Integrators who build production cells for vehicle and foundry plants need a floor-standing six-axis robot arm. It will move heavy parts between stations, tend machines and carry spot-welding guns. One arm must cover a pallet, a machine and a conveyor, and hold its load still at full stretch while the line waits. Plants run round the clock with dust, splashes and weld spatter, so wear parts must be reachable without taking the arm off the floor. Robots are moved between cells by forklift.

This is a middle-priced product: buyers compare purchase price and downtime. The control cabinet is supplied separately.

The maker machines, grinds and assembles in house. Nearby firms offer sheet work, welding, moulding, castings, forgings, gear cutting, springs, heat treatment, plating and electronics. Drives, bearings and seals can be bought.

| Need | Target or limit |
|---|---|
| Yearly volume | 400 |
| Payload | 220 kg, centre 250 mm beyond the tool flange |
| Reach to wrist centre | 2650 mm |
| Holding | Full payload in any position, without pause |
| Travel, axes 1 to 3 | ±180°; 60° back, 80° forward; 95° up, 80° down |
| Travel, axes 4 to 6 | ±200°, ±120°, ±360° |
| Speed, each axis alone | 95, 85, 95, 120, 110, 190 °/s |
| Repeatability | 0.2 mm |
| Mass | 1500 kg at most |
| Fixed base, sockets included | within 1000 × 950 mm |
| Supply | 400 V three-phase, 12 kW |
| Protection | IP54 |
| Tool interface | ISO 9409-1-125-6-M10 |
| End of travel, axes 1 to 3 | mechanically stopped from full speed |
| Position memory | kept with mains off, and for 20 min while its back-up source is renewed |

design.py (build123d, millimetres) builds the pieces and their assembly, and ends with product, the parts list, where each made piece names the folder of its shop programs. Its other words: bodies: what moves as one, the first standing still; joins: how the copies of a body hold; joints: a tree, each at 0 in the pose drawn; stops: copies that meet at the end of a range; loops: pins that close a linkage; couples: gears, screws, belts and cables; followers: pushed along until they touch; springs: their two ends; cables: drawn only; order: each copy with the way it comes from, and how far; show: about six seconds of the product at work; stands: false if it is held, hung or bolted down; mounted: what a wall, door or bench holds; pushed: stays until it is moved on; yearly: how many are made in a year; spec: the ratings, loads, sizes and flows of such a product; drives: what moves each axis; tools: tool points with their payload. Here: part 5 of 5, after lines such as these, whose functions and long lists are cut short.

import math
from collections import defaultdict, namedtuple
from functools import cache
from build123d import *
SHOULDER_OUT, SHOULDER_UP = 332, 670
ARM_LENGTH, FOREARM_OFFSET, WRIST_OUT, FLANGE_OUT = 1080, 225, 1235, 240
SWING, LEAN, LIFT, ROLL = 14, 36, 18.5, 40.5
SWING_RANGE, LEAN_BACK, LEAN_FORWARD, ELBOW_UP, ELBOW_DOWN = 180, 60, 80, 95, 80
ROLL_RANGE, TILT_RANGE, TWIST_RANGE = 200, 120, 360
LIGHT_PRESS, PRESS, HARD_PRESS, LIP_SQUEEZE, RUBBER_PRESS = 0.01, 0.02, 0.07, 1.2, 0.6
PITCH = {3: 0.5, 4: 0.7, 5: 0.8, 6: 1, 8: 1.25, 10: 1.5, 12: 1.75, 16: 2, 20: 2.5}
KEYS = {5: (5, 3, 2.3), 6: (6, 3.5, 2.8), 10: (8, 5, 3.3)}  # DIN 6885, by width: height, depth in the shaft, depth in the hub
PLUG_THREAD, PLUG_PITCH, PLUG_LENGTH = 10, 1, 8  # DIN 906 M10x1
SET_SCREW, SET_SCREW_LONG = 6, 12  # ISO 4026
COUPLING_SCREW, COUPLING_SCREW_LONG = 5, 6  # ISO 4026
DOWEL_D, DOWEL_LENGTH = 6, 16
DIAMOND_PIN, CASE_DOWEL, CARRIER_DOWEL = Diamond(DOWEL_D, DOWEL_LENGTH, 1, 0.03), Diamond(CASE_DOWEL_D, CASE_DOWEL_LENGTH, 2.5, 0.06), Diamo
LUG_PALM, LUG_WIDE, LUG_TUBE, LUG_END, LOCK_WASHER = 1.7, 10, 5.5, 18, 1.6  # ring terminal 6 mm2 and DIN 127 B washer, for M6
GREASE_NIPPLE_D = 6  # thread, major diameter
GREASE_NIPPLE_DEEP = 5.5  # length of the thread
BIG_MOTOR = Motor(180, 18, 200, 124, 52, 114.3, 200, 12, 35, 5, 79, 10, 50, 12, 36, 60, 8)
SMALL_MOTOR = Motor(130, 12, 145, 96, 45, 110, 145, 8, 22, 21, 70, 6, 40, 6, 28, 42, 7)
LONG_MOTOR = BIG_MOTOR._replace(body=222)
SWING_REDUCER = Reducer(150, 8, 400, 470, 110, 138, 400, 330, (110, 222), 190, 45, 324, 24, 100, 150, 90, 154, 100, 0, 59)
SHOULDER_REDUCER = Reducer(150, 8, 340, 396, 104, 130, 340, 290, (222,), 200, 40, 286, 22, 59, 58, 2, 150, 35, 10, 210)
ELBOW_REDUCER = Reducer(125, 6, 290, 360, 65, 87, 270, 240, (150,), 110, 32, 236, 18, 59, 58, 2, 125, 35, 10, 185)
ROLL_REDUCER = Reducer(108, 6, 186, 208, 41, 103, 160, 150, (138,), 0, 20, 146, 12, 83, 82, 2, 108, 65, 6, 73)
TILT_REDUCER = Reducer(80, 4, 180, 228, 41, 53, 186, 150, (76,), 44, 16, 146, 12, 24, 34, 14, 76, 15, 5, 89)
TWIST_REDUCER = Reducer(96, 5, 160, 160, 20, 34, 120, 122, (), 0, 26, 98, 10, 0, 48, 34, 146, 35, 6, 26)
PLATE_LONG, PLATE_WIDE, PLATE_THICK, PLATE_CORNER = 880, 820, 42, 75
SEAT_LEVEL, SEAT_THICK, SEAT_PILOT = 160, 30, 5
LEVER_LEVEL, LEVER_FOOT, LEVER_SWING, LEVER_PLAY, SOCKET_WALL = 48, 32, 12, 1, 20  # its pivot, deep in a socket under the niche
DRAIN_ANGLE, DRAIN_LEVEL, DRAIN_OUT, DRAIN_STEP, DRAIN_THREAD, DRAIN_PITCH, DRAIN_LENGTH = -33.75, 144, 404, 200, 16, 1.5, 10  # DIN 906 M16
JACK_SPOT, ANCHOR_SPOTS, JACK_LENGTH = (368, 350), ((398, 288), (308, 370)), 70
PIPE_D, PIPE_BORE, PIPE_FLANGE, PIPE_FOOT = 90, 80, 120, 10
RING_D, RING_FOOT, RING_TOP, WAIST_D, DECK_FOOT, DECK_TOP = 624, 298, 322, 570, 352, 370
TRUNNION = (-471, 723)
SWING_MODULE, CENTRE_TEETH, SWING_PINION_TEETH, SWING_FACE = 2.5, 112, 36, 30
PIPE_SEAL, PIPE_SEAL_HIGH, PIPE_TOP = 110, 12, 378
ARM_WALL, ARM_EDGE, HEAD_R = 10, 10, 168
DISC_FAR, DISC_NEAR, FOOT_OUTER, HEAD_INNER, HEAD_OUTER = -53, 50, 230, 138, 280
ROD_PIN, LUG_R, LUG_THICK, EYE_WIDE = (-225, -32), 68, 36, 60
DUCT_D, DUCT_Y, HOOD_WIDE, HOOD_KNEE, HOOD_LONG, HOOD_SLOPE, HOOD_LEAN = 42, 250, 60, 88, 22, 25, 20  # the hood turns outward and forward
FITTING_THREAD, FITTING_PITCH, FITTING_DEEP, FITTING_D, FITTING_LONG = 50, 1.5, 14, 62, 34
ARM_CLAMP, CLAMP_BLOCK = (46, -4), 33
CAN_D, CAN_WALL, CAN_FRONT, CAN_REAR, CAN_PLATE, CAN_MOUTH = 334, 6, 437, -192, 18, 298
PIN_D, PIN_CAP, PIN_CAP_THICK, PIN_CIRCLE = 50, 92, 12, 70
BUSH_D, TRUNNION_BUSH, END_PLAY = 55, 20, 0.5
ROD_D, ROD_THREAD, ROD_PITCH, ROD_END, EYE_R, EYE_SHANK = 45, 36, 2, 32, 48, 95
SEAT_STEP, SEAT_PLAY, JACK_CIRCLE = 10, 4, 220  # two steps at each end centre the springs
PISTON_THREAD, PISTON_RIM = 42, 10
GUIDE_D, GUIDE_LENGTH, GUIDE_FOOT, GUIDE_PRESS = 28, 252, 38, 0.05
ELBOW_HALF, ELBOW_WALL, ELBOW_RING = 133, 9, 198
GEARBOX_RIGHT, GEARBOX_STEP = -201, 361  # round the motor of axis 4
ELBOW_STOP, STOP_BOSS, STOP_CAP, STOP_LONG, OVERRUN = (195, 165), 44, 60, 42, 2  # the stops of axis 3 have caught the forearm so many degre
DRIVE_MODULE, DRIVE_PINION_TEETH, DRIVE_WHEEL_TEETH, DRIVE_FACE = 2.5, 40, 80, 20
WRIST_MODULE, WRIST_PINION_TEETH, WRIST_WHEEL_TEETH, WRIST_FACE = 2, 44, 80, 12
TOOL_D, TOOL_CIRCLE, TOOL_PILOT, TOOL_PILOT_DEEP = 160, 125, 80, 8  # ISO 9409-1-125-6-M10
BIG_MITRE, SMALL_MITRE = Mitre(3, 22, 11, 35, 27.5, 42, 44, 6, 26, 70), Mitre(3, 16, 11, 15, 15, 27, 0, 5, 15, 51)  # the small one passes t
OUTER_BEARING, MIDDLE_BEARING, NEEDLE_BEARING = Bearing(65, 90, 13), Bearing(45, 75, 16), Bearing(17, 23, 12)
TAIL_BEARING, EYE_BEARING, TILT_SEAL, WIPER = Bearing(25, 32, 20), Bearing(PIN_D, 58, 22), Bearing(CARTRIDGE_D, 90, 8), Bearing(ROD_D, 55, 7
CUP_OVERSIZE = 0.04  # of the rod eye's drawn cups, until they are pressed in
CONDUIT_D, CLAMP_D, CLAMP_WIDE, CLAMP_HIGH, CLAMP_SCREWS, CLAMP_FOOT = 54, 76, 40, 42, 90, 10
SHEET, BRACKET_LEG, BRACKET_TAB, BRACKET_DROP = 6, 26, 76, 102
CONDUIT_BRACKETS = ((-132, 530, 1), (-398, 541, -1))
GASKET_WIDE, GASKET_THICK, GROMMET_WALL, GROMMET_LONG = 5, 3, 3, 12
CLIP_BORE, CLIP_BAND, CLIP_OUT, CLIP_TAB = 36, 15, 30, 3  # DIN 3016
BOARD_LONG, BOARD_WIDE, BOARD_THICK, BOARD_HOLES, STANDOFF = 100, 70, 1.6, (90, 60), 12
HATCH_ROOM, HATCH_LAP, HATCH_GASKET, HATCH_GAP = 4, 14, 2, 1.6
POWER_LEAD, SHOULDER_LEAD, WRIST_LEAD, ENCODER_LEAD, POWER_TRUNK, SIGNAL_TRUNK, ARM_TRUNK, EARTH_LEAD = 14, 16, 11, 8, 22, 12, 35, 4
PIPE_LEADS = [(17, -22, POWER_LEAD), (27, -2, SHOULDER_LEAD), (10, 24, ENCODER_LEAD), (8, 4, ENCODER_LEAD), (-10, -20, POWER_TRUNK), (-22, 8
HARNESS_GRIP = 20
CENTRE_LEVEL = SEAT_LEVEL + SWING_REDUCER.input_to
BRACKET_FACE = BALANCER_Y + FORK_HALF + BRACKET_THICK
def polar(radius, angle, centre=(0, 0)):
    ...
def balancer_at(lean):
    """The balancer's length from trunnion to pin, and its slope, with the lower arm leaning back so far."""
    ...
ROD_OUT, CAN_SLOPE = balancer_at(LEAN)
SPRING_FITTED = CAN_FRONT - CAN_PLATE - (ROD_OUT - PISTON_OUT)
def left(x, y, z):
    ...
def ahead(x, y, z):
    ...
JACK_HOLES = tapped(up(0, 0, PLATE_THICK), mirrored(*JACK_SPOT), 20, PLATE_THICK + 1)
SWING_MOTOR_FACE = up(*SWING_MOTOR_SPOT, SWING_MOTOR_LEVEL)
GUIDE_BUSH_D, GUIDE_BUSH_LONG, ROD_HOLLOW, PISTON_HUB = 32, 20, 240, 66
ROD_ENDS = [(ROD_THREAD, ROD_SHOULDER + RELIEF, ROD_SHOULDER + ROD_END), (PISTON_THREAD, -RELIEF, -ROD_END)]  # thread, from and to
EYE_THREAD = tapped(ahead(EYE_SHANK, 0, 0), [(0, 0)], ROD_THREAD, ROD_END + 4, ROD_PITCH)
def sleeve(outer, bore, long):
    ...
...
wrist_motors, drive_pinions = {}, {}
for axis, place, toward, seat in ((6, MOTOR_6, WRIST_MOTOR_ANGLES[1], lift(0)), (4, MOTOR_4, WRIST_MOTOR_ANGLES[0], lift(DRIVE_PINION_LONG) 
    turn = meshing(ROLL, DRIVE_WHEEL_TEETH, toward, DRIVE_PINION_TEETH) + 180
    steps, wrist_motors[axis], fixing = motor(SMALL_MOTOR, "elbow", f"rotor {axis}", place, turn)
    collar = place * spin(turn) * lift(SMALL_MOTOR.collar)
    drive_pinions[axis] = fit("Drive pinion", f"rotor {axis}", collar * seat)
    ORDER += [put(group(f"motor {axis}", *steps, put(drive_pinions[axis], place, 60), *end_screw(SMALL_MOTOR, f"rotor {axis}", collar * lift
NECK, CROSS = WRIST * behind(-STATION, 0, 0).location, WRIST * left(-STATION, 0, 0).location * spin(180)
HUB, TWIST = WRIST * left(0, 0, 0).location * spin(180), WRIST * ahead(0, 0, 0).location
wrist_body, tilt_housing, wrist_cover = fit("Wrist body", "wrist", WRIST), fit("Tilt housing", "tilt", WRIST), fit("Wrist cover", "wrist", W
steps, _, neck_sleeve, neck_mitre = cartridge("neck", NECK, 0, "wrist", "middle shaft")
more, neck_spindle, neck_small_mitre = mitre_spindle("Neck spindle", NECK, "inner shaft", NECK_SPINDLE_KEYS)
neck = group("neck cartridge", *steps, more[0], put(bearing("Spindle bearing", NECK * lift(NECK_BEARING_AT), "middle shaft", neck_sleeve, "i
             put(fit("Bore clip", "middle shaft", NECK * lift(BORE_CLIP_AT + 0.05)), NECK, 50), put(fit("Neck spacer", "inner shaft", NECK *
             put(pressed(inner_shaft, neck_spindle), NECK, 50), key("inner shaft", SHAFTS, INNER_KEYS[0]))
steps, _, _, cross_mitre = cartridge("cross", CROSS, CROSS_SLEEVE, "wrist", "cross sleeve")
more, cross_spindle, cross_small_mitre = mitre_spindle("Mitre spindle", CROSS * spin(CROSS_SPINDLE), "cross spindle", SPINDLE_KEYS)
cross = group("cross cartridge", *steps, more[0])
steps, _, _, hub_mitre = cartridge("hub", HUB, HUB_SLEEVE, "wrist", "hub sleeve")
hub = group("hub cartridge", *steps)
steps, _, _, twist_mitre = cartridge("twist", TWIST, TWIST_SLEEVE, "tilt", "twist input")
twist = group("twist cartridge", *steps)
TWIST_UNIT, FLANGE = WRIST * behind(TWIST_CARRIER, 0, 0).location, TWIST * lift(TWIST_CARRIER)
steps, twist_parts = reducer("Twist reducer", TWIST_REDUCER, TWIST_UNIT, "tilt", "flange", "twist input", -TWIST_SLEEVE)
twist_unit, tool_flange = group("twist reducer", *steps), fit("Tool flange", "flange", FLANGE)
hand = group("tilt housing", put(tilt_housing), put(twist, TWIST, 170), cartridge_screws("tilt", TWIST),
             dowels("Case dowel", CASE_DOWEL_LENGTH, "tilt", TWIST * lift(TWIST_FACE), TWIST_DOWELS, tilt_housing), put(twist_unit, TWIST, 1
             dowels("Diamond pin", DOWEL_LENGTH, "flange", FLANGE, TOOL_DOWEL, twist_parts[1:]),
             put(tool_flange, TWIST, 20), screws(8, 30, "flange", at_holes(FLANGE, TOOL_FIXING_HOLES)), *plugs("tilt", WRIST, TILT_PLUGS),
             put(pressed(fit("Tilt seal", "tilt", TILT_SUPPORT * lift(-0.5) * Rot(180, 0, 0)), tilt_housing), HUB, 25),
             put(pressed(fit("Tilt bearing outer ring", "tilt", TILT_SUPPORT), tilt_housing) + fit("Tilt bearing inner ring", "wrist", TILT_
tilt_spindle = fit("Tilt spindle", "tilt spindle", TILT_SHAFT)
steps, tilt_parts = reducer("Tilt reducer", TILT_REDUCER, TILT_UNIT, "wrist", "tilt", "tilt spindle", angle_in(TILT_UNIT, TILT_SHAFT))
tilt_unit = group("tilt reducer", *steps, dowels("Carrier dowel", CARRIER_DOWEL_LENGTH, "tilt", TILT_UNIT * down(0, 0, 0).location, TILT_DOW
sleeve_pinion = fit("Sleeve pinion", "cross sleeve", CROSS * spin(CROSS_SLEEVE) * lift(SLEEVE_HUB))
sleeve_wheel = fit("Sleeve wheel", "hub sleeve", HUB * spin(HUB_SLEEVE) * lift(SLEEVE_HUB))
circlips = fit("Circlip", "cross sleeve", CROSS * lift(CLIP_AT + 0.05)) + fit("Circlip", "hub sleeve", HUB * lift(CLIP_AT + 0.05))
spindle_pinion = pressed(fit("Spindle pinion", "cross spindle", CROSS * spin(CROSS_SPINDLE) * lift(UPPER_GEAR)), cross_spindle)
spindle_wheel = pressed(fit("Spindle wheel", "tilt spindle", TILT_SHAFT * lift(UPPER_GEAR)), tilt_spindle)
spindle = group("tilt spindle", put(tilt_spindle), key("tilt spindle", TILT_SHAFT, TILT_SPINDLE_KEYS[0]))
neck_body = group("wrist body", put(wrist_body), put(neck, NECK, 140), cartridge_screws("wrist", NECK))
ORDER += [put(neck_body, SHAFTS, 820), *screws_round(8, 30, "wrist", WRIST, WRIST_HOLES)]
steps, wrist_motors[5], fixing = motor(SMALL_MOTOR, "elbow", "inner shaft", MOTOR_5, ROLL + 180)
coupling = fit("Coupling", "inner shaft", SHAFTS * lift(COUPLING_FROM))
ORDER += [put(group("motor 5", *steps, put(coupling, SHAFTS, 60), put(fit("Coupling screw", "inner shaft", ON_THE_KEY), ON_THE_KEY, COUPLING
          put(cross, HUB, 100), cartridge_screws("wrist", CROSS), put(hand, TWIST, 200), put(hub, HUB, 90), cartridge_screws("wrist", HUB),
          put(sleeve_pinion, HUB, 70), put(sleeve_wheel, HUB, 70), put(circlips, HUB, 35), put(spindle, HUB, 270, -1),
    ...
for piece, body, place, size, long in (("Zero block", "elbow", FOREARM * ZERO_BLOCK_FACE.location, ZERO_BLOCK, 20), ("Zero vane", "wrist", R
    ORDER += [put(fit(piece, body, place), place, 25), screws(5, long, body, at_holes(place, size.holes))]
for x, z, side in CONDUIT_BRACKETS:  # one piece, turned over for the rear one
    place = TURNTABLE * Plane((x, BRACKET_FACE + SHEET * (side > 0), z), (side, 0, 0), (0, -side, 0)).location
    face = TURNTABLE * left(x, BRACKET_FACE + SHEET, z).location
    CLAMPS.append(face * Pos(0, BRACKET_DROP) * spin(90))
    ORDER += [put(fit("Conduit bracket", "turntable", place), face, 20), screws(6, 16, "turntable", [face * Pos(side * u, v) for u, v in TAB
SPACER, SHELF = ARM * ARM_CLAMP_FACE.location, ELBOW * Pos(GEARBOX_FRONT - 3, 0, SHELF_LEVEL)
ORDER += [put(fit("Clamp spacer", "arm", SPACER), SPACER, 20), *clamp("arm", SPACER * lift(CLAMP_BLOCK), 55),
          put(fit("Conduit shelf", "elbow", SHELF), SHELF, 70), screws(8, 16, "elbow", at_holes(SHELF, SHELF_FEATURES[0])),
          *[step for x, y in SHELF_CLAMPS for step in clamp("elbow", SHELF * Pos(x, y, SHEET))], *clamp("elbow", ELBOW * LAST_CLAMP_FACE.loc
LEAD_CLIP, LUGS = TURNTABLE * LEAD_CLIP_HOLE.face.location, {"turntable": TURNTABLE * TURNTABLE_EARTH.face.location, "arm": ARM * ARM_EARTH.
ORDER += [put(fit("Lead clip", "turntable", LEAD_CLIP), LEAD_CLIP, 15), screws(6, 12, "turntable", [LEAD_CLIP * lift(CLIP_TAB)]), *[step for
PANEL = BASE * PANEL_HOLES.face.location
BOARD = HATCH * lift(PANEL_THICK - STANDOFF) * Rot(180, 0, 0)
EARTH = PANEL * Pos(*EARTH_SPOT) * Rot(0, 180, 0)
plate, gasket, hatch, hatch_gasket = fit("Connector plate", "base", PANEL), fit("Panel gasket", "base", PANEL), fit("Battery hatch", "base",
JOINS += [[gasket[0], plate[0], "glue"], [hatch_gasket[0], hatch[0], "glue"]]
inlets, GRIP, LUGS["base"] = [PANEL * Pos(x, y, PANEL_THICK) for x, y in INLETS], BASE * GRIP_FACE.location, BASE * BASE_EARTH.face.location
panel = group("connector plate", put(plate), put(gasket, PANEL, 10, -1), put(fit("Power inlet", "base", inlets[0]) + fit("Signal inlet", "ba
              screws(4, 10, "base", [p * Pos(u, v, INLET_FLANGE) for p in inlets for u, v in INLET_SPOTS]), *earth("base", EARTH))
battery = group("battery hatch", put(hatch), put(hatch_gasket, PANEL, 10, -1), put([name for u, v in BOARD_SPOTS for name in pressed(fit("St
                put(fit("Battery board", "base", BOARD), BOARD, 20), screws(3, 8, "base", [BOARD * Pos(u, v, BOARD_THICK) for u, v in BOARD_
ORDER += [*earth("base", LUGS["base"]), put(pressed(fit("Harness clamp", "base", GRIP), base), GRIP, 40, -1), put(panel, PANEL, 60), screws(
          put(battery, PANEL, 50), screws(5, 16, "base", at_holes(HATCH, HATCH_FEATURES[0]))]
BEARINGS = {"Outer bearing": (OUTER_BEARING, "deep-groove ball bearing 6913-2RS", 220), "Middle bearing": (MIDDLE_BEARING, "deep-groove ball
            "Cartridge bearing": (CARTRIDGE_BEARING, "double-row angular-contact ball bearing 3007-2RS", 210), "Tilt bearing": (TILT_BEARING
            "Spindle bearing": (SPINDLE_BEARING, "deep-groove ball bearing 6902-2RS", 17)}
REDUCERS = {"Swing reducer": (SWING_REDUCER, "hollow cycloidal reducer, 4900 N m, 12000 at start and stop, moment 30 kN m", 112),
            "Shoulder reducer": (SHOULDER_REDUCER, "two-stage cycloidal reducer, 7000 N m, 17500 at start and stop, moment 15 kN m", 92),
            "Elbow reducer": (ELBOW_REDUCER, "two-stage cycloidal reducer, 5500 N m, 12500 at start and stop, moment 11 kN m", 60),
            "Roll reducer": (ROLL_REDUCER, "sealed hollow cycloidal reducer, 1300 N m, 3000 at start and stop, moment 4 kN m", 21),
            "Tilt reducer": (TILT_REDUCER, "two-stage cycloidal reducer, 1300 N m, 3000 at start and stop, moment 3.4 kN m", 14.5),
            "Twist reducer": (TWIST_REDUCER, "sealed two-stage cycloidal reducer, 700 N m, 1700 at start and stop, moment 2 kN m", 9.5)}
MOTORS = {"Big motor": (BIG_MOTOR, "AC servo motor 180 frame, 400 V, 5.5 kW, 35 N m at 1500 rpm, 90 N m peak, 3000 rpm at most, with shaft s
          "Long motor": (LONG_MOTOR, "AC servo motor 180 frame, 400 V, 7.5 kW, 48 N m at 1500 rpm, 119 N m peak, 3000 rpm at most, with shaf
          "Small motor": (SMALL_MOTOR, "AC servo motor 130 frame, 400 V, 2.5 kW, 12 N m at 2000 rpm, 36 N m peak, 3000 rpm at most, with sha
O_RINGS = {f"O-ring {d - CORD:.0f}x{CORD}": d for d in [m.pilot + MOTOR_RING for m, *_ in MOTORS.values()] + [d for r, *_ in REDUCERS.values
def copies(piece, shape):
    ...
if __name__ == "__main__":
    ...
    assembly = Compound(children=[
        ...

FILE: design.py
        *copies("Neck spacer", sleeve(*WASHERS["Neck spacer"])),  # Neck spacer
        *copies("Flange washer", sleeve(*WASHERS["Flange washer"])),  # Flange washer
        *copies("Big mitre", make_mitre(BIG_MITRE)),  # Big mitre
        *copies("Small mitre", make_mitre(SMALL_MITRE)),  # Small mitre
        *copies("Trunnion bush", bush(BUSH_D + HARD_PRESS, PIN_D + 0.02, TRUNNION_BUSH)),  # Trunnion bush
        *copies("Eye bearing", bush(EYE_BEARING.outer + CUP_OVERSIZE, EYE_BEARING.bore + 0.02, EYE_BEARING.wide)),  # Eye bearing
        *copies("Guide bar bush", bush(GUIDE_BUSH_D + HARD_PRESS, GUIDE_D + 0.02, GUIDE_BUSH_LONG)),  # Guide bar bush
        *copies("Circlip", make_circlip()),  # Circlip
        *copies("Bore clip", make_bore_clip()),  # Bore clip
        *copies("Needle bearing", bush(NEEDLE_BEARING.outer, NEEDLE_BEARING.bore + 0.05, NEEDLE_BEARING.wide)),  # Needle bearing
        *copies("Tail bearing", bush(TAIL_BEARING.outer, TAIL_BEARING.bore + 0.05, TAIL_BEARING.wide)),  # Tail bearing
        *copies("Pipe seal", make_lip_seal(PIPE_D - LIP_SQUEEZE, PIPE_SEAL + 0.3, PIPE_SEAL_HIGH)),  # Pipe seal
        *copies("Tilt seal", make_lip_seal(TILT_SEAL.bore - LIP_SQUEEZE, TILT_SEAL.outer + 0.3, TILT_SEAL.wide)),  # Tilt seal
        *copies("Rod wiper", make_lip_seal(WIPER.bore - LIP_SQUEEZE, WIPER.outer + 0.3, WIPER.wide)),  # Rod wiper
        *copies("Grease plug", grub(PLUG_THREAD, PLUG_LENGTH, 5)),  # Grease plug
        *copies("Drain plug", grub(DRAIN_THREAD, DRAIN_LENGTH, 8)),  # Drain plug
        *copies("Grease nipple", make_grease_nipple_nipple()),  # Grease nipple
        *copies("Stop cap", make_stop_cap()),  # Stop cap
        *copies("Conduit clamp", make_conduit_clamp()),  # Conduit clamp
        *copies("Harness clamp", make_harness_clamp()),  # Harness clamp
        *copies("Pipe grommet", grommet(PIPE_BORE)),  # Pipe grommet
        *copies("Conduit fitting", make_conduit_fitting()),  # Conduit fitting
        *copies("Lead clip", make_lead_clip()),  # Lead clip
        *copies("Panel gasket", make_panel_gasket()),  # Panel gasket
        *copies("Hatch gasket", make_hatch_gasket()),  # Hatch gasket
        *copies("Earth lug", make_earth_lug()),  # Earth lug
        *copies("Lock washer", make_lock_washer()),  # Lock washer
        *copies("Power inlet", make_inlet(8)),  # Power inlet
        *copies("Signal inlet", make_inlet(12)),  # Signal inlet
        *copies("Jack screw", make_jack_screw()),  # Jack screw
        *copies("Jack nut", make_jack_nut()),  # Jack nut
        *copies("Dowel", make_dowel()),  # Dowel
        *copies("Case dowel", make_diamond_pin(CASE_DOWEL)),  # Case dowel
        *copies("Carrier dowel", make_diamond_pin(CARRIER_DOWEL)),  # Carrier dowel
        *copies("Diamond pin", make_diamond_pin(DIAMOND_PIN)),  # Diamond pin
        *copies("Standoff", sleeve(4.2, 3, STANDOFF)),  # Standoff
        *copies("Set screw", grub(SET_SCREW, SET_SCREW_LONG, 3)),  # Set screw
        *copies("Coupling screw", grub(COUPLING_SCREW, COUPLING_SCREW_LONG, 2.5)),  # Coupling screw
        *copies("Screw M3x8", make_screw(3, 8)),  # Screw M3x8

        *copies("Screw M4x10", make_screw(4, 10)),  # Screw M4x10
        *copies("Screw M5x10", make_screw(5, 10)),  # Screw M5x10
        *copies("Screw M5x12", make_screw(5, 12)),  # Screw M5x12
        *copies("Screw M5x16", make_screw(5, 16)),  # Screw M5x16
        *copies("Screw M5x16 painted", make_screw(5, 16)),  # Screw M5x16 painted
        *copies("Screw M5x20 painted", make_screw(5, 20)),  # Screw M5x20 painted
        *copies("Screw M5x20", make_screw(5, 20)),  # Screw M5x20
        *copies("Screw M6x10", make_screw(6, 10)),  # Screw M6x10
        *copies("Screw M6x12", make_screw(6, 12)),  # Screw M6x12
        *copies("Screw M6x16", make_screw(6, 16)),  # Screw M6x16
        *copies("Screw M6x20", make_screw(6, 20)),  # Screw M6x20
        *copies("Screw M6x25 painted", make_screw(6, 25)),  # Screw M6x25 painted
        *copies("Screw M6x55", make_screw(6, 55)),  # Screw M6x55
        *copies("Screw M8x16", make_screw(8, 16)),  # Screw M8x16
        *copies("Screw M8x20 painted", make_screw(8, 20)),  # Screw M8x20 painted
        *copies("Screw M8x20", make_screw(8, 20)),  # Screw M8x20
        *copies("Screw M8x25", make_screw(8, 25)),  # Screw M8x25
        *copies("Screw M8x25 painted", make_screw(8, 25)),  # Screw M8x25 painted
        *copies("Screw M8x30", make_screw(8, 30)),  # Screw M8x30
        *copies("Screw M8x30 painted", make_screw(8, 30)),  # Screw M8x30 painted
        *copies("Screw M10x30 painted", make_screw(10, 30)),  # Screw M10x30 painted
        *copies("Screw M10x40 painted", make_screw(10, 40)),  # Screw M10x40 painted
        *copies("Screw M10x80", make_screw(10, 80)),  # Screw M10x80
        *copies("Screw M10x110", make_screw(10, 110)),  # Screw M10x110
        *copies("Screw M12x30", make_screw(12, 30)),  # Screw M12x30
        *copies("Screw M12x35", make_screw(12, 35)),  # Screw M12x35
        *copies("Screw M12x35 painted", make_screw(12, 35)),  # Screw M12x35 painted
        *copies("Screw M12x40", make_screw(12, 40)),  # Screw M12x40
        *copies("Screw M12x50", make_screw(12, 50)),  # Screw M12x50
        *copies("Screw M16x55", make_screw(16, 55)),  # Screw M16x55
    ])


# ================================================================ product
def made(name, material, finish):
    return {name: {"folder": name.lower().replace(" ", "_"), "material": material, "finish": finish}}


def bought(name, what, material, finish, grams, features=(), **more):
    threads = [{"male": False, "d": f.d, "pitch": f.pitch, "from": spot(f.face.location, u, v), "to": spot(f.face.location, u, v, -f.depth)} for f in features if f.kind == "tap" for u, v in f.spots]
    return {name: {"bought": what, "material": material, "finish": finish, "grams": round(grams, 1), **({"threads": threads} if threads else {}), **more}}


def stud(d, pitch, long):
    return [{"male": True, "d": d, "pitch": pitch, "from": [0, 0, 0], "to": [0, 0, -long]}]


YELLOW, BLACK, STEEL = "#f7c600 paint", "#17181a paint", "bright steel"
IRON, ALUMINIUM, GEAR_STEEL, TOUGH = "ductile iron", "aluminium A356", "case-hardening steel 16MnCr5", "alloy steel 42CrMo4"
PIECES = {}
for names, material, finish in (
        ("Base", IRON, BLACK), ("Turntable, Lower arm, Elbow housing, Wrist body, Tilt housing, Balancer can, Balancer lid, Rod eye", IRON, YELLOW), ("Forearm, Wrist cover", ALUMINIUM, YELLOW),
        ("Centre wheel, Swing pinion, Drive pinion, Outer wheel, Middle wheel, Sleeve pinion, Sleeve wheel, Spindle pinion, Spindle wheel, Mitre spindle, Neck spindle, Tilt spindle", GEAR_STEEL, STEEL),
        ("Outer shaft, Middle shaft, Inner shaft, Mitre sleeve, Neck sleeve", TOUGH, STEEL), ("Coupling, Cartridge, Cable pipe, Guide bar, Piston", "steel C45", STEEL),
        ("Tool flange", TOUGH, "blackened steel"), ("Balancer rod", TOUGH, "chrome"), ("Trunnion pin, Lug pin", TOUGH, YELLOW), ("Guide bush", "phosphor bronze", "bronze"),
        ("Outer spring, Inner spring", "spring steel", "blackened steel"), ("Reducer cover", "aluminium 6061-T6", YELLOW), ("Clamp spacer, Zero vane", "aluminium 6061-T6", BLACK), ("Zero block", "aluminium 6061-T6", "#8d9bd0 paint"),
        ("Conduit bracket, Conduit shelf", "mild steel S235", BLACK), ("Connector plate, Battery hatch", "mild steel S235", "zinc steel"),
        ("Stop lever", "structural steel S355", BLACK), ("Buffer", "aluminium 6063-T6", YELLOW), ("Stop pin", TOUGH, "blackened steel"), ("Battery board", "FR4", "green")):
    for name in names.split(", "):
        PIECES |= made(name, material, finish)
PIECES["Balancer rod"]["threads"] = [{"male": True, "d": d, "pitch": ROD_PITCH, "from": [0, 0, z0], "to": [0, 0, z1]} for d, z0, z1 in ROD_ENDS]
PIECES["Piston"]["threads"] = [{"male": False, "d": PISTON_THREAD, "pitch": ROD_PITCH, "from": [0, 0, 0], "to": [0, 0, -ROD_END]}]
PIECES["Rod eye"]["threads"] = [{"male": False, "d": ROD_THREAD, "pitch": ROD_PITCH, "from": [EYE_SHANK, 0, 0], "to": [EYE_SHANK - EYE_THREAD.depth, 0, 0]}]
PIECES["Base"]["threads"] = [{"male": False, "d": JACK_HOLES.d, "pitch": JACK_HOLES.pitch, "from": [x, y, PLATE_THICK], "to": [x, y, 0]} for x, y in JACK_HOLES.spots]
for name, (m, what, kg) in MOTORS.items():
    PIECES |= bought(name + " housing", what, "aluminium", BLACK, 600 * kg) | bought(name + " rotor", what, "steel", STEEL, 270 * kg, [rotor_thread(m)])
    PIECES |= bought(name + " brake", what, "steel", "blackened steel", 120 * kg) | bought(name + " encoder", what, "PBT", "grey plastic", 10 * kg)
    PIECES |= bought(name + " seal", what, "rubber FKM", "black rubber", m.seal * m.seal_high / 24)
for name, (r, what, kg) in REDUCERS.items():
    what = f"{what}, ratio {r.ratio}"
    finish = {SWING_REDUCER: "blackened steel", TWIST_REDUCER: "blackened steel"}.get(r, YELLOW)
    gear = (r.input ** 2 - r.bore ** 2) * (r.input_to - r.input_from) / 162
    PIECES |= bought(name + " case", what, "steel", finish, 420 * kg, CASE_HOLES[r]) | bought(name + " carrier", what, "steel", STEEL, 578 * kg - gear, CARRIER_HOLES[r])
    PIECES |= bought(name + " input", what, "steel", STEEL, gear, INPUT_HOLES.get(r, ())) | bought(name + " seal", what, "rubber FKM", "black rubber", 2 * kg)
for name, (b, what, grams) in BEARINGS.items():
    what = f"{what}, {b.bore} x {b.outer} x {b.wide}"
    PIECES |= bought(name + " outer ring", what, "bearing steel", "ground steel", 0.62 * grams) | bought(name + " inner ring", what, "bearing steel", "ground steel", 0.38 * grams)
for name, d in O_RINGS.items():
    PIECES |= bought(name, f"{name}, NBR 70", "rubber NBR", "black rubber", d * 0.027)
for name, (m, long) in SCREWS.items():
    PIECES[name] = {"bought": f"ISO4762 M{m}x{long}", "finish": YELLOW if "painted" in name else "blackened steel"}
for name in [name for name in PLACES if name.startswith("Key")]:
    wide, long = map(int, name[4:].split("x"))
    PIECES |= bought(name, f"parallel key DIN6885 A {wide} x {KEYS[wide][0]} x {long}, steel C45", "steel C45", STEEL, wide * wide * long / 140)
for name, (outer, bore, thick) in WASHERS.items():
    what = "shim ring DIN 988" if "him" in name else "spacer ring" if name == "Neck spacer" else "hardened washer ISO 7089, 300 HV," if name == "Flange washer" else "plain washer"
    PIECES |= bought(name, f"{what} {round(bore) if 'ring' in what else bore} x {round(outer)} x {thick}", "steel", YELLOW if name == "Flange washer" else "zinc steel", (outer ** 2 - bore ** 2) * thick / 162)
for name, mitre, grams in (("Big mitre", BIG_MITRE, 190), ("Small mitre", SMALL_MITRE, 95)):
    PIECES |= bought(name, f"hardened and ground mitre gear, module {mitre.module}, {mitre.teeth} teeth, bore {mitre.bore} with keyway", "steel", STEEL, grams)
PIECES |= bought("Trunnion bush", f"wrapped bronze bush with grease pockets {PIN_D} x {BUSH_D} x {TRUNNION_BUSH}", "phosphor bronze", "bronze", 68)
PIECES |= bought("Guide bar bush", f"wrapped composite bush {GUIDE_D} x {GUIDE_BUSH_D} x {GUIDE_BUSH_LONG}", "steel-backed bronze and PTFE", "bronze", 28)
PIECES |= bought("Bore clip", "bore circlip DIN 472 28 x 1.2, groove 29.4 x 1.3", "spring steel", "blackened steel", 1.8, flexible=True)
PIECES |= bought("Circlip", "shaft circlip DIN 471 35 x 1.5, groove 33 x 1.6", "spring steel", "blackened steel", 4, flexible=True)
for name, b, code, grams in (("Needle bearing", NEEDLE_BEARING, "HK1712", 12), ("Tail bearing", TAIL_BEARING, "HK2520-2RS", 30), ("Eye bearing", EYE_BEARING, "HK5022-RS", 69)):
    PIECES |= bought(name, f"drawn cup needle bearing {code}, {b.bore} x {b.outer} x {b.wide}", "bearing steel", STEEL, grams)
PIECES |= bought("Tilt seal", "rotary shaft seal {} x {} x {}, type A, fkm".format(*TILT_SEAL), "rubber FKM", "black rubber", 28)
PIECES |= bought("Rod wiper", "metal-cased rod wiper {} x {} x {}".format(*WIPER), "rubber NBR", "black rubber", 14)
PIECES |= bought("Pipe seal", f"rotary shaft seal {PIPE_D} x {PIPE_SEAL} x {PIPE_SEAL_HIGH}, type A, nbr", "rubber NBR", "black rubber", 60)
PIECES |= bought("Grease plug", "taper screw plug DIN906 M10x1, steel, hexagon socket 5", "mild steel S235", YELLOW, 4, threads=stud(PLUG_THREAD, PLUG_PITCH, PLUG_LENGTH))
PIECES |= bought("Drain plug", "taper screw plug DIN906 M16x1.5, steel, hexagon socket 8", "mild steel S235", BLACK, 12, threads=stud(DRAIN_THREAD, DRAIN_PITCH, DRAIN_LENGTH))
PIECES |= bought("Grease nipple", "grease nipple M6, DIN 71412 A, straight", "zinc steel", "zinc steel", 3.1, threads=stud(GREASE_NIPPLE_D, PITCH[GREASE_NIPPLE_D], GREASE_NIPPLE_DEEP))
PIECES |= bought("Stop cap", f"polyurethane stop sleeve {STOP_BOSS} x {STOP_CAP}", "rubber", YELLOW, 60)
PIECES |= bought("Conduit fitting", f"straight fitting with strain relief for corrugated conduit {CONDUIT_D}, M{FITTING_THREAD} x {FITTING_PITCH}", "PA6", "black plastic", 60, threads=stud(FITTING_THREAD, FITTING_PITCH, FITTING_DEEP))
PIECES |= bought("Conduit clamp", f"split clamp for corrugated conduit {CONDUIT_D}", "PA6", "black plastic", 140)
PIECES |= bought("Harness clamp", f"split cable clamp insert for seven leads, {PIPE_BORE} x {HARNESS_GRIP}", "rubber NBR", "black rubber", 100)
PIECES |= bought("Pipe grommet", f"split edge grommet for a hole of {PIPE_BORE}", "rubber NBR", "black rubber", 16)
PIECES |= bought("Lead clip", f"rubber-lined cable clamp DIN 3016, {CLIP_BORE} x {CLIP_BAND}", "steel", "zinc steel", 22)
PIECES |= bought("Panel gasket", f"self-adhesive cellular EPDM gasket {GASKET_WIDE} x {GASKET_THICK}", "foam", "black rubber", 3)
PIECES |= bought("Hatch gasket", f"self-adhesive flat gasket, EPDM, {HATCH_GASKET} thick", "rubber EPDM", "black rubber", 14)
PIECES |= bought("Earth lug", "bare ring terminal 6 mm2, M6", "copper, tinned", "tin", 2.1) | bought("Lock washer", "spring lock washer M6, DIN 127 B, 6.1 x 11.8 x 1.6", "zinc steel", "zinc steel", 0.9)
PIECES |= bought("Power inlet", "heavy-duty connector 24B, bulkhead with gasket, 500 V, 10 contacts of 70 A, 12 of 25 A and 12 of 10 A, keyed", "aluminium", "grey paint", 330)
PIECES |= bought("Signal inlet", "heavy-duty connector 24B, bulkhead with gasket, 48 contacts of 10 A, keyed", "aluminium", "grey paint", 300)
for name, pin in (("Diamond pin", DIAMOND_PIN), ("Case dowel", CASE_DOWEL), ("Carrier dowel", CARRIER_DOWEL)):
    PIECES |= bought(name, f"hardened and ground diamond dowel pin, {pin.d} p6 x {pin.long}, head {pin.d - pin.play:g} with lands of {pin.land}", "bearing steel", "ground steel", pin.d * pin.d * pin.long / 195)
PIECES |= {"Jack screw": {"bought": f"ISO4017 M20x{JACK_LENGTH}", "finish": "blackened steel"}, "Jack nut": {"bought": "ISO4032 M20", "finish": "blackened steel"},
           "Dowel": {"bought": f"ISO2338 {DOWEL_D}x{DOWEL_LENGTH}"}, "Standoff": {"bought": f"STANDOFF M3x{STANDOFF}"},
           "Set screw": {"bought": f"ISO4026 M{SET_SCREW}x{SET_SCREW_LONG}", "finish": "blackened steel"}, "Coupling screw": {"bought": f"ISO4026 M{COUPLING_SCREW}x{COUPLING_SCREW_LONG}", "finish": "blackened steel"}}


def hinge(name, on, moves, place, limits=None):
    return {"name": name, "type": "hinge", "on": on, "moves": moves, "at": spot(place), "axis": way(place), **({"range": limits} if limits else {})}


def couple(follows, drive, ratio, follower, driver, **more):
    return {"follows": follows, "drive": drive, "ratio": ratio, "between": [follower, driver], **more}


def cable(d, *points, finish="black rubber"):
    """Points (body, frame, x, y, z), with a direction in that frame where it is held."""
    spots, through = [Vector(*spot(*p[1:5])) for p in points], []
    for k, p in enumerate(points):
        run = (spots[min(k + 1, len(spots) - 1)] - spots[k]).normalized() if k + 1 < len(spots) else Vector()
        run += (spots[k] - spots[k - 1]).normalized() if k else Vector()
        through.append([p[0], list(spots[k]), way(p[1], *p[5]) if len(p) > 5 else [round(v, 4) for v in run.normalized()]])
    return {"d": d, "finish": finish, "through": through}


def on(body, frame, *points):
    return [(body, frame, *p) for p in points]


def plug_of(body, place, m, k):
    x, y, z = motor_plugs(m)[k]
    return [(body, place, x, y, z, (-1, 0, 0))]


# Supply, from the cabinet (3 x 400 V, 15 kVA), through the two inlets on the connector plate:
#   motor power  400 V from one servo drive each: axes 1 and 3 21 A, 55 A peak, 4 x 4 mm2; axis 2 26 A, 65 A peak, 4 x 6 mm2; axes 4 to 6 7 A, 21 A peak, 4 x 1.5 mm2
#                at 1.7 to 1.85 N m per A the motors induce 300 to 335 V at 3000 rpm
#   brakes       24 V from the safety board's six brake outputs, 1.3 A or 0.9 A each, a pair of 0.75 mm2 in each motor's power lead
#   encoders     5 V, 0.15 A each, and a serial pair to each drive, with the winding's thermal sensor; shielded leads from the signal inlet
#   back-up      3.6 V, 0.3 mA, from the battery board to the signal inlet, and on to the six encoders
#   earth        6 mm2 from the power inlet to lugs on connector plate, base, turntable, lower arm and elbow housing; each power lead takes it to its motor too
# The stop buttons on cabinet and pendant take torque off all six drives on two channels and drop the brakes.
# The cabinet's fuses and the drives' current limits guard the leads, and the motors shed their heat through flange and case.
# All leads are robot torsion cable, good for 360 degrees a metre either way; between their grip in the base and the turntable they have 0.9 m for 180.
# Axes 1 and 2 have leads of their own. Those of axes 3 to 6 run as two trunks, then in the lower conduit, inside the arm and in the upper conduit.
UPWARD, REARWARD, FORWARD = (0, 0, 1), (-1, 0, 0), (1, 0, 0)
CONDUIT_Y, CONDUIT_START = BRACKET_FACE + SHEET + CLAMP_HIGH, CONDUIT_BRACKETS[1][0] - 60
CONDUIT_LEVELS = [z - BRACKET_DROP for _, z, _ in CONDUIT_BRACKETS]
ARM_CLAMP_Y, LAST_CLAMP = DISC_NEAR + CLAMP_BLOCK + CLAMP_HIGH, (270, GEARBOX_RIGHT - 10 - CLAMP_HIGH, 293)


def through_base(inlet, across, k):
    """From an inlet through the harness clamp, under the reducer's seat and up the pipe of axis 1."""
    start, (x, y, _) = spot(BASE.inverse() * inlet, across, 0, -INLET_DEEP), PIPE_LEADS[k]
    return (on("base", BASE, (*start, (1, 0, -0.6))) + on("base", GRIP, (x, y, 0, UPWARD), (x, y, HARNESS_GRIP, UPWARD))
            + on("base", BASE, (-95, y - 12, 48 - x, (1, 0.2, 0)), (x, y, SEAT_LEVEL - PIPE_FOOT, UPWARD)) + on("turntable", TURNTABLE * spin(SWING), (x, y, DECK_TOP + 10, UPWARD)))


def to_clip(u, v):
    """From the pipe in a slack arch, which takes up the twist of axis 1, to the clip beside the drum."""
    return on("turntable", TURNTABLE, (50 + u, -62 - v, 462 + v, (0.55, -1, 0)), (80 + u, -150 - v, 438 + v, (0.2, -1, 0))) + on("turntable", LEAD_CLIP, (CLIP_OUT - u, 0, CLIP_BORE / 2 + 2 + v, (0, -1, 0)))


def to_lug(body):
    return on(body, LUGS[body], (LUG_END, 0, LUG_TUBE / 2, REARWARD))

def to_conduit(y, z):
    """From the pipe to the rear under the balancer, and round into the lower conduit."""
    level = CONDUIT_LEVELS[1] + z
    return on("turntable", TURNTABLE, (-90, y, 456 - z, REARWARD), (-400, y + 20, 405 + z, REARWARD), (-560, 250, level - 10, (0, 1, 0)), (CONDUIT_START, CONDUIT_Y, level, FORWARD))


def from_conduit(k, *points):
    """One of the eight leads that fan out behind the elbow."""
    y, z = polar(17, 45 * k, LAST_CLAMP[1:])
    return on("elbow", ELBOW, (LAST_CLAMP[0] - 30, y, z, REARWARD), *points)


# The upper conduit is 930 long from its fitting to the shelf; with bends of three diameters it needs 850 at the lower end of axis 3 and 805 at the upper.
OVER_THE_ELBOW = (on("arm", HOOD, (0, 0, 8, UPWARD), (0, 0, FITTING_LONG, UPWARD))
                  + on("elbow", ELBOW, (82, 324, 79, (0.7, 0.26, 0.67)), (207, 348, 131, (1, 0.05, 0.05)), (342, 340, 135, (0.96, -0.14, 0.22)),
                       (442, 303, 193, (0.6, -0.42, 0.69)), (480, 231, 292, (-0.04, -0.63, 0.77)), (442, 140, 383, (-0.37, -0.77, 0.52)))
                  + on("elbow", SHELF, *[(x, y + out, SHEET + CLAMP_HIGH, (0, -1, 0)) for (x, y), out in zip(SHELF_CLAMPS, (12, -12))])
                  + on("elbow", ELBOW, (400, -215, 350, (-0.5, -0.6, -0.7)), (LAST_CLAMP[0] + 10, *LAST_CLAMP[1:], REARWARD), (LAST_CLAMP[0] - 30, *LAST_CLAMP[1:], REARWARD)))
CABLES = [
    cable(POWER_LEAD, *through_base(inlets[0], -36, 0), *to_clip(-7, 6), *on("turntable", TURNTABLE, (75, -280, 595), (20, -378, 610)), *plug_of("turntable", MOTOR_1, BIG_MOTOR, 0)),
    cable(SHOULDER_LEAD, *through_base(inlets[0], -14, 1), *to_clip(9, 1), *on("turntable", TURNTABLE, (90, -270, 610), (125, -365, 662)), *plug_of("turntable", MOTOR_2, LONG_MOTOR, 0)),
    cable(ENCODER_LEAD, *through_base(inlets[1], -36, 2), *to_clip(-8, -7), *on("turntable", TURNTABLE, (60, -255, 620), (0, -335, 655)), *plug_of("turntable", MOTOR_1, BIG_MOTOR, 1)),
    cable(ENCODER_LEAD, *through_base(inlets[1], -20, 3), *to_clip(1, -10), *on("turntable", TURNTABLE, (76, -255, 635), (115, -405, 680)), *plug_of("turntable", MOTOR_2, LONG_MOTOR, 1)),
    cable(POWER_TRUNK, *through_base(inlets[0], 18, 4), *to_conduit(-70, -8)),
    cable(SIGNAL_TRUNK, *through_base(inlets[1], 10, 5), *to_conduit(-45, 12)),
    # The lower conduit's loop stands off from the turntable, so that it swings past the corners of the base's connector box
    cable(CONDUIT_D, *on("turntable", TURNTABLE, (CONDUIT_START, CONDUIT_Y, CONDUIT_LEVELS[1], FORWARD), (CONDUIT_BRACKETS[1][0], CONDUIT_Y, CONDUIT_LEVELS[1], FORWARD), (CONDUIT_BRACKETS[0][0] + 12, CONDUIT_Y, CONDUIT_LEVELS[0], FORWARD),
                         (55, 424, 373, (0.7, 0.51, -0.5)), (223, 477, 295, (0.93, 0.14, -0.35)), (403, 432, 279, (0.82, -0.53, 0.23)), (493, 297, 372, (0.06, -0.71, 0.7)), (462, 178, 518, (-0.33, -0.45, 0.83))),
          *on("arm", ARM, (ARM_CLAMP[0], ARM_CLAMP_Y, ARM_CLAMP[1] - 25, UPWARD), (ARM_CLAMP[0], ARM_CLAMP_Y, ARM_CLAMP[1] + 60, UPWARD), (ARM_CLAMP[0] - 14, 122, 190, UPWARD))),
    cable(ARM_TRUNK, *on("arm", ARM, (ARM_CLAMP[0] - 14, 122, 190, UPWARD), (-30, 160, 520), (0, DUCT_Y, ARM_LENGTH - HEAD_R - 40, UPWARD), (0, DUCT_Y, ARM_LENGTH - HOOD_KNEE - 20, UPWARD)), *OVER_THE_ELBOW),
    cable(CONDUIT_D, *OVER_THE_ELBOW),
    cable(POWER_LEAD, *from_conduit(6, (40, -250, 190), (-130, -185, 145), (-205, -140, 70)), *plug_of("elbow", MOTOR_3, BIG_MOTOR, 0)),
    cable(ENCODER_LEAD, *from_conduit(5, (40, -265, 165), (-100, -230, 110), (-155, -190, 50)), *plug_of("elbow", MOTOR_3, BIG_MOTOR, 1)),
    cable(WRIST_LEAD, *from_conduit(4, (150, -292, 293)), *plug_of("elbow", MOTOR_4, SMALL_MOTOR, 0)),
    cable(ENCODER_LEAD, *from_conduit(3, (110, -275, 305)), *plug_of("elbow", MOTOR_4, SMALL_MOTOR, 1)),
    cable(WRIST_LEAD, *from_conduit(2, (150, -235, 365), (85, -130, 385)), *plug_of("elbow", MOTOR_6, SMALL_MOTOR, 0)),
    cable(ENCODER_LEAD, *from_conduit(1, (130, -225, 385), (45, -120, 395)), *plug_of("elbow", MOTOR_6, SMALL_MOTOR, 1)),
    cable(WRIST_LEAD, *from_conduit(0, (130, -228, 225), (0, -190, 205)), *plug_of("elbow", MOTOR_5, SMALL_MOTOR, 0)),
    cable(ENCODER_LEAD, *from_conduit(7, (120, -240, 205), (-45, -190, 190)), *plug_of("elbow", MOTOR_5, SMALL_MOTOR, 1)),
    *[cable(2, *on("base", BOARD, (-38, y, 12, UPWARD), (-80, 10 + y, 45)), *on("base", inlets[1], (32, -y, -INLET_DEEP, UPWARD)), finish=finish) for y, finish in ((1.25, "red plastic"), (-1.25, "black plastic"))],
    cable(EARTH_LEAD, *on("base", inlets[0], (48, 0, -INLET_DEEP, (0, 0, -1))), *on("base", PANEL, (-5, EARTH_SPOT[1], -45)), *on("base", EARTH, (LUG_END, 0, LUG_TUBE / 2, REARWARD)), finish="green plastic"),
    cable(EARTH_LEAD, *through_base(inlets[0], 38, 6), *on("turntable", TURNTABLE, (0, 45, 425), (-70, 60, 395)), *to_lug("turntable"), finish="green plastic"),
    cable(EARTH_LEAD, *on("base", inlets[0], (48, 8, -INLET_DEEP, (0, 0, -1))), *on("base", BASE, (-300, 12, 122)), *to_lug("base"), finish="green plastic"),
    cable(EARTH_LEAD, *on("arm", ARM, (ARM_CLAMP[0] - 28, 108, 190, UPWARD), (6, 100, 204), (-6, 92, 186, (0, 0, -1)), (-6, 94, 110), (-36, 60, 30)), *to_lug("arm"), finish="green plastic"),
    cable(EARTH_LEAD, *on("elbow", ELBOW, (LAST_CLAMP[0] - 30, *LAST_CLAMP[1:], REARWARD), (190, -225, 235), (194, -160, 212)), *to_lug("elbow"), finish="green plastic"),
]

WRIST_STEP, DRIVE_STEP = WRIST_WHEEL_TEETH / WRIST_PINION_TEETH, DRIVE_WHEEL_TEETH / DRIVE_PINION_TEETH
SHORTEST = math.hypot(SHOULDER_OUT - TRUNNION[0], SHOULDER_UP - TRUNNION[1]) - math.hypot(*ROD_PIN)
product = {
    "name": "Six-axis robot arm, 220 kg, 2650 mm",
    "yearly": 400,
    "pieces": PIECES,
    "bodies": dict(BODIES),
    "joins": JOINS,
    "joints": [
        hinge("swing", "base", "turntable", TURNTABLE * lift(RING_FOOT), [SWING - SWING_RANGE, SWING + SWING_RANGE]),
        hinge("shoulder", "turntable", "arm", SHOULDER_UNIT * lift(30), [LEAN - LEAN_BACK, LEAN + LEAN_FORWARD]),
        hinge("elbow", "arm", "elbow", ELBOW * left(0, ELBOW_HALF, 0).location, [LIFT - LEAN - ELBOW_UP, LIFT - LEAN + ELBOW_DOWN]),
        hinge("roll", "elbow", "wrist", ROLL_UNIT * lift(30), [-ROLL_RANGE - ROLL, ROLL_RANGE - ROLL]),
        hinge("tilt", "wrist", "tilt", HUB, [-TILT_RANGE, TILT_RANGE]),
        hinge("twist", "tilt", "flange", FLANGE, [-TWIST_RANGE, TWIST_RANGE]),
        hinge("trunnion", "turntable", "can", CAN * left(0, 0, 0).location, [balancer_at(-LEAN_FORWARD)[1] - CAN_SLOPE - 1, balancer_at(LEAN_BACK)[1] - CAN_SLOPE + 1]),
        {"name": "stroke", "type": "slide", "on": "can", "moves": "rod", "at": spot(CAN, CAN_FRONT), "axis": way(CAN_AXIS), "range": [SHORTEST - ROD_OUT - 1, balancer_at(LEAN_BACK)[0] - ROD_OUT + 1]},
        hinge("stop lever", "base", "stop lever", LEVER * ahead(0, 0, 0).location, [-LEVER_SWING, LEVER_SWING]),
        hinge("centre wheel", "turntable", "centre wheel", TURNTABLE * lift(CENTRE_LEVEL)),
        hinge("rotor 1", "turntable", "rotor 1", TURNTABLE * SWING_MOTOR_FACE.location),
        hinge("rotor 2", "turntable", "rotor 2", MOTOR_2), hinge("rotor 3", "elbow", "rotor 3", MOTOR_3),
        hinge("rotor 4", "elbow", "rotor 4", MOTOR_4), hinge("rotor 6", "elbow", "rotor 6", MOTOR_6),
        hinge("outer shaft", "elbow", "outer shaft", FOREARM),
        # The next two run through the forearm from motors on the elbow; they stand on the wrist, against which their mitres turn
        hinge("middle shaft", "wrist", "middle shaft", NECK * lift(50)), hinge("inner shaft", "wrist", "inner shaft", NECK * lift(35)),
        hinge("cross sleeve", "wrist", "cross sleeve", CROSS * lift(50)), hinge("cross spindle", "wrist", "cross spindle", CROSS * lift(35)),
        hinge("hub sleeve", "wrist", "hub sleeve", HUB * lift(50)), hinge("tilt spindle", "wrist", "tilt spindle", HUB * lift(35)),
        hinge("twist input", "tilt", "twist input", TWIST * lift(50)),
    ],
    "stops": [{"joint": "stop lever", "at": side * LEVER_SWING, "between": [stop_lever[0], base[0]]} for side in (1, -1)],
    "followers": [{"joint": "stop lever", "between": [lever_cap, turntable[0]], "pushed": True}],
    "loops": [{"between": ["rod", "arm"], "at": spot(EYE), "axis": way(EYE)}],

    "couples": [
        couple("centre wheel", "swing", SWING_REDUCER.ratio, swing_parts[2], swing_parts[1], unit=True),
        couple("rotor 1", "centre wheel", -CENTRE_TEETH / SWING_PINION_TEETH, swing_pinion[0], centre_wheel[0]),
        couple("rotor 2", "shoulder", -SHOULDER_REDUCER.ratio, shoulder_parts[2], shoulder_parts[0], unit=True),
        couple("rotor 3", "elbow", -ELBOW_REDUCER.ratio, elbow_parts[2], elbow_parts[1], unit=True),
        couple("outer shaft", "roll", -ROLL_REDUCER.ratio, roll_parts[2], roll_parts[0], unit=True),
        couple("rotor 4", "outer shaft", -DRIVE_STEP, drive_pinions[4][0], outer_wheel[0]),
        couple("tilt spindle", "tilt", TILT_REDUCER.ratio, tilt_parts[2], tilt_parts[1], unit=True),
        couple("cross spindle", "tilt spindle", -WRIST_STEP, spindle_pinion[0], spindle_wheel[0]),
        couple("inner shaft", "cross spindle", -1, neck_small_mitre[0], cross_small_mitre[0]),
        couple("twist input", "twist", TWIST_REDUCER.ratio, twist_parts[2], twist_parts[1], unit=True),
        couple("hub sleeve", "twist input", -1, hub_mitre[0], twist_mitre[0]),
        couple("cross sleeve", "hub sleeve", -WRIST_STEP, sleeve_pinion[0], sleeve_wheel[0]),
        couple("middle shaft", "cross sleeve", -1, neck_mitre[0], cross_mitre[0]),
        couple("rotor 6", "middle shaft", DRIVE_STEP, drive_pinions[6][0], middle_wheel[0]),
    ],
    "springs": [{"copy": name, "from": ["rod", spot(ROD, z=step)], "to": ["can", spot(ROD, z=SPRING_FITTED - step)]} for name, step in zip(springs, (0, SEAT_STEP))],
    # Rated torque is the motor's through the gearing at 80 to 85%, or the reducer's if that is less. With the payload's centre 250 beyond the flange,
    # weight and payload ask 11600 N m of axis 2 at full reach; the balancer gives 5900 there, and leaves its drive 6900 at most (6350 with the load at the flange).
    # That is 80% of the 8550 that its motor gives without pause; the reducer's 7000 is a mean over its life. Axis 3 bears 5250, and axes 4 and 5 bear 1090 each.
    "drives": [
        {"joint": "swing", "by": motor_1, "rated": 4900, "peak": 12000, "speed": 95, "brake": True},
        {"joint": "shoulder", "by": motor_2, "rated": 7000, "peak": 15000, "speed": 85, "brake": True},
        {"joint": "elbow", "by": motor_3, "rated": 5500, "peak": 11000, "speed": 95, "brake": True},
        {"joint": "roll", "by": wrist_motors[4], "rated": 1300, "peak": 3000, "speed": 120, "brake": True},
        {"joint": "tilt", "by": wrist_motors[5], "rated": 1300, "peak": 3000, "speed": 110, "brake": True, "with": "roll"},
        {"joint": "twist", "by": wrist_motors[6], "rated": 700, "peak": 1700, "speed": 190, "brake": True, "with": "tilt"},
    ],
    "tools": [{"on": tool_flange[0], "at": spot(WRIST, FLANGE_OUT), "payload_kg": 220}],
    "cables": CABLES,
    "order": ORDER,
    "show": [
        {"move": {"swing": -30, "shoulder": 85, "elbow": -15, "roll": -ROLL, "tilt": 38, "twist": 0}, "seconds": 1.6},
        {"move": {"shoulder": 40, "elbow": 0, "tilt": 68}, "seconds": 1},
        {"move": {"swing": 110, "twist": 180}, "seconds": 1.6},
        {"move": {"shoulder": 75, "elbow": 5, "tilt": 28}, "seconds": 0.8},
        {"move": {"swing": 0, "shoulder": 0, "elbow": 0, "roll": 0, "tilt": 0, "twist": 0}, "seconds": 1.6},
    ],
    "stands": False,
    "mounted": base,
    "spec": {"grams": 1280000, "ip": 54, "volts": 400, "watts": 12000, "mates": [[tool_flange[0], f"PCD {TOOL_CIRCLE}"]]},
}
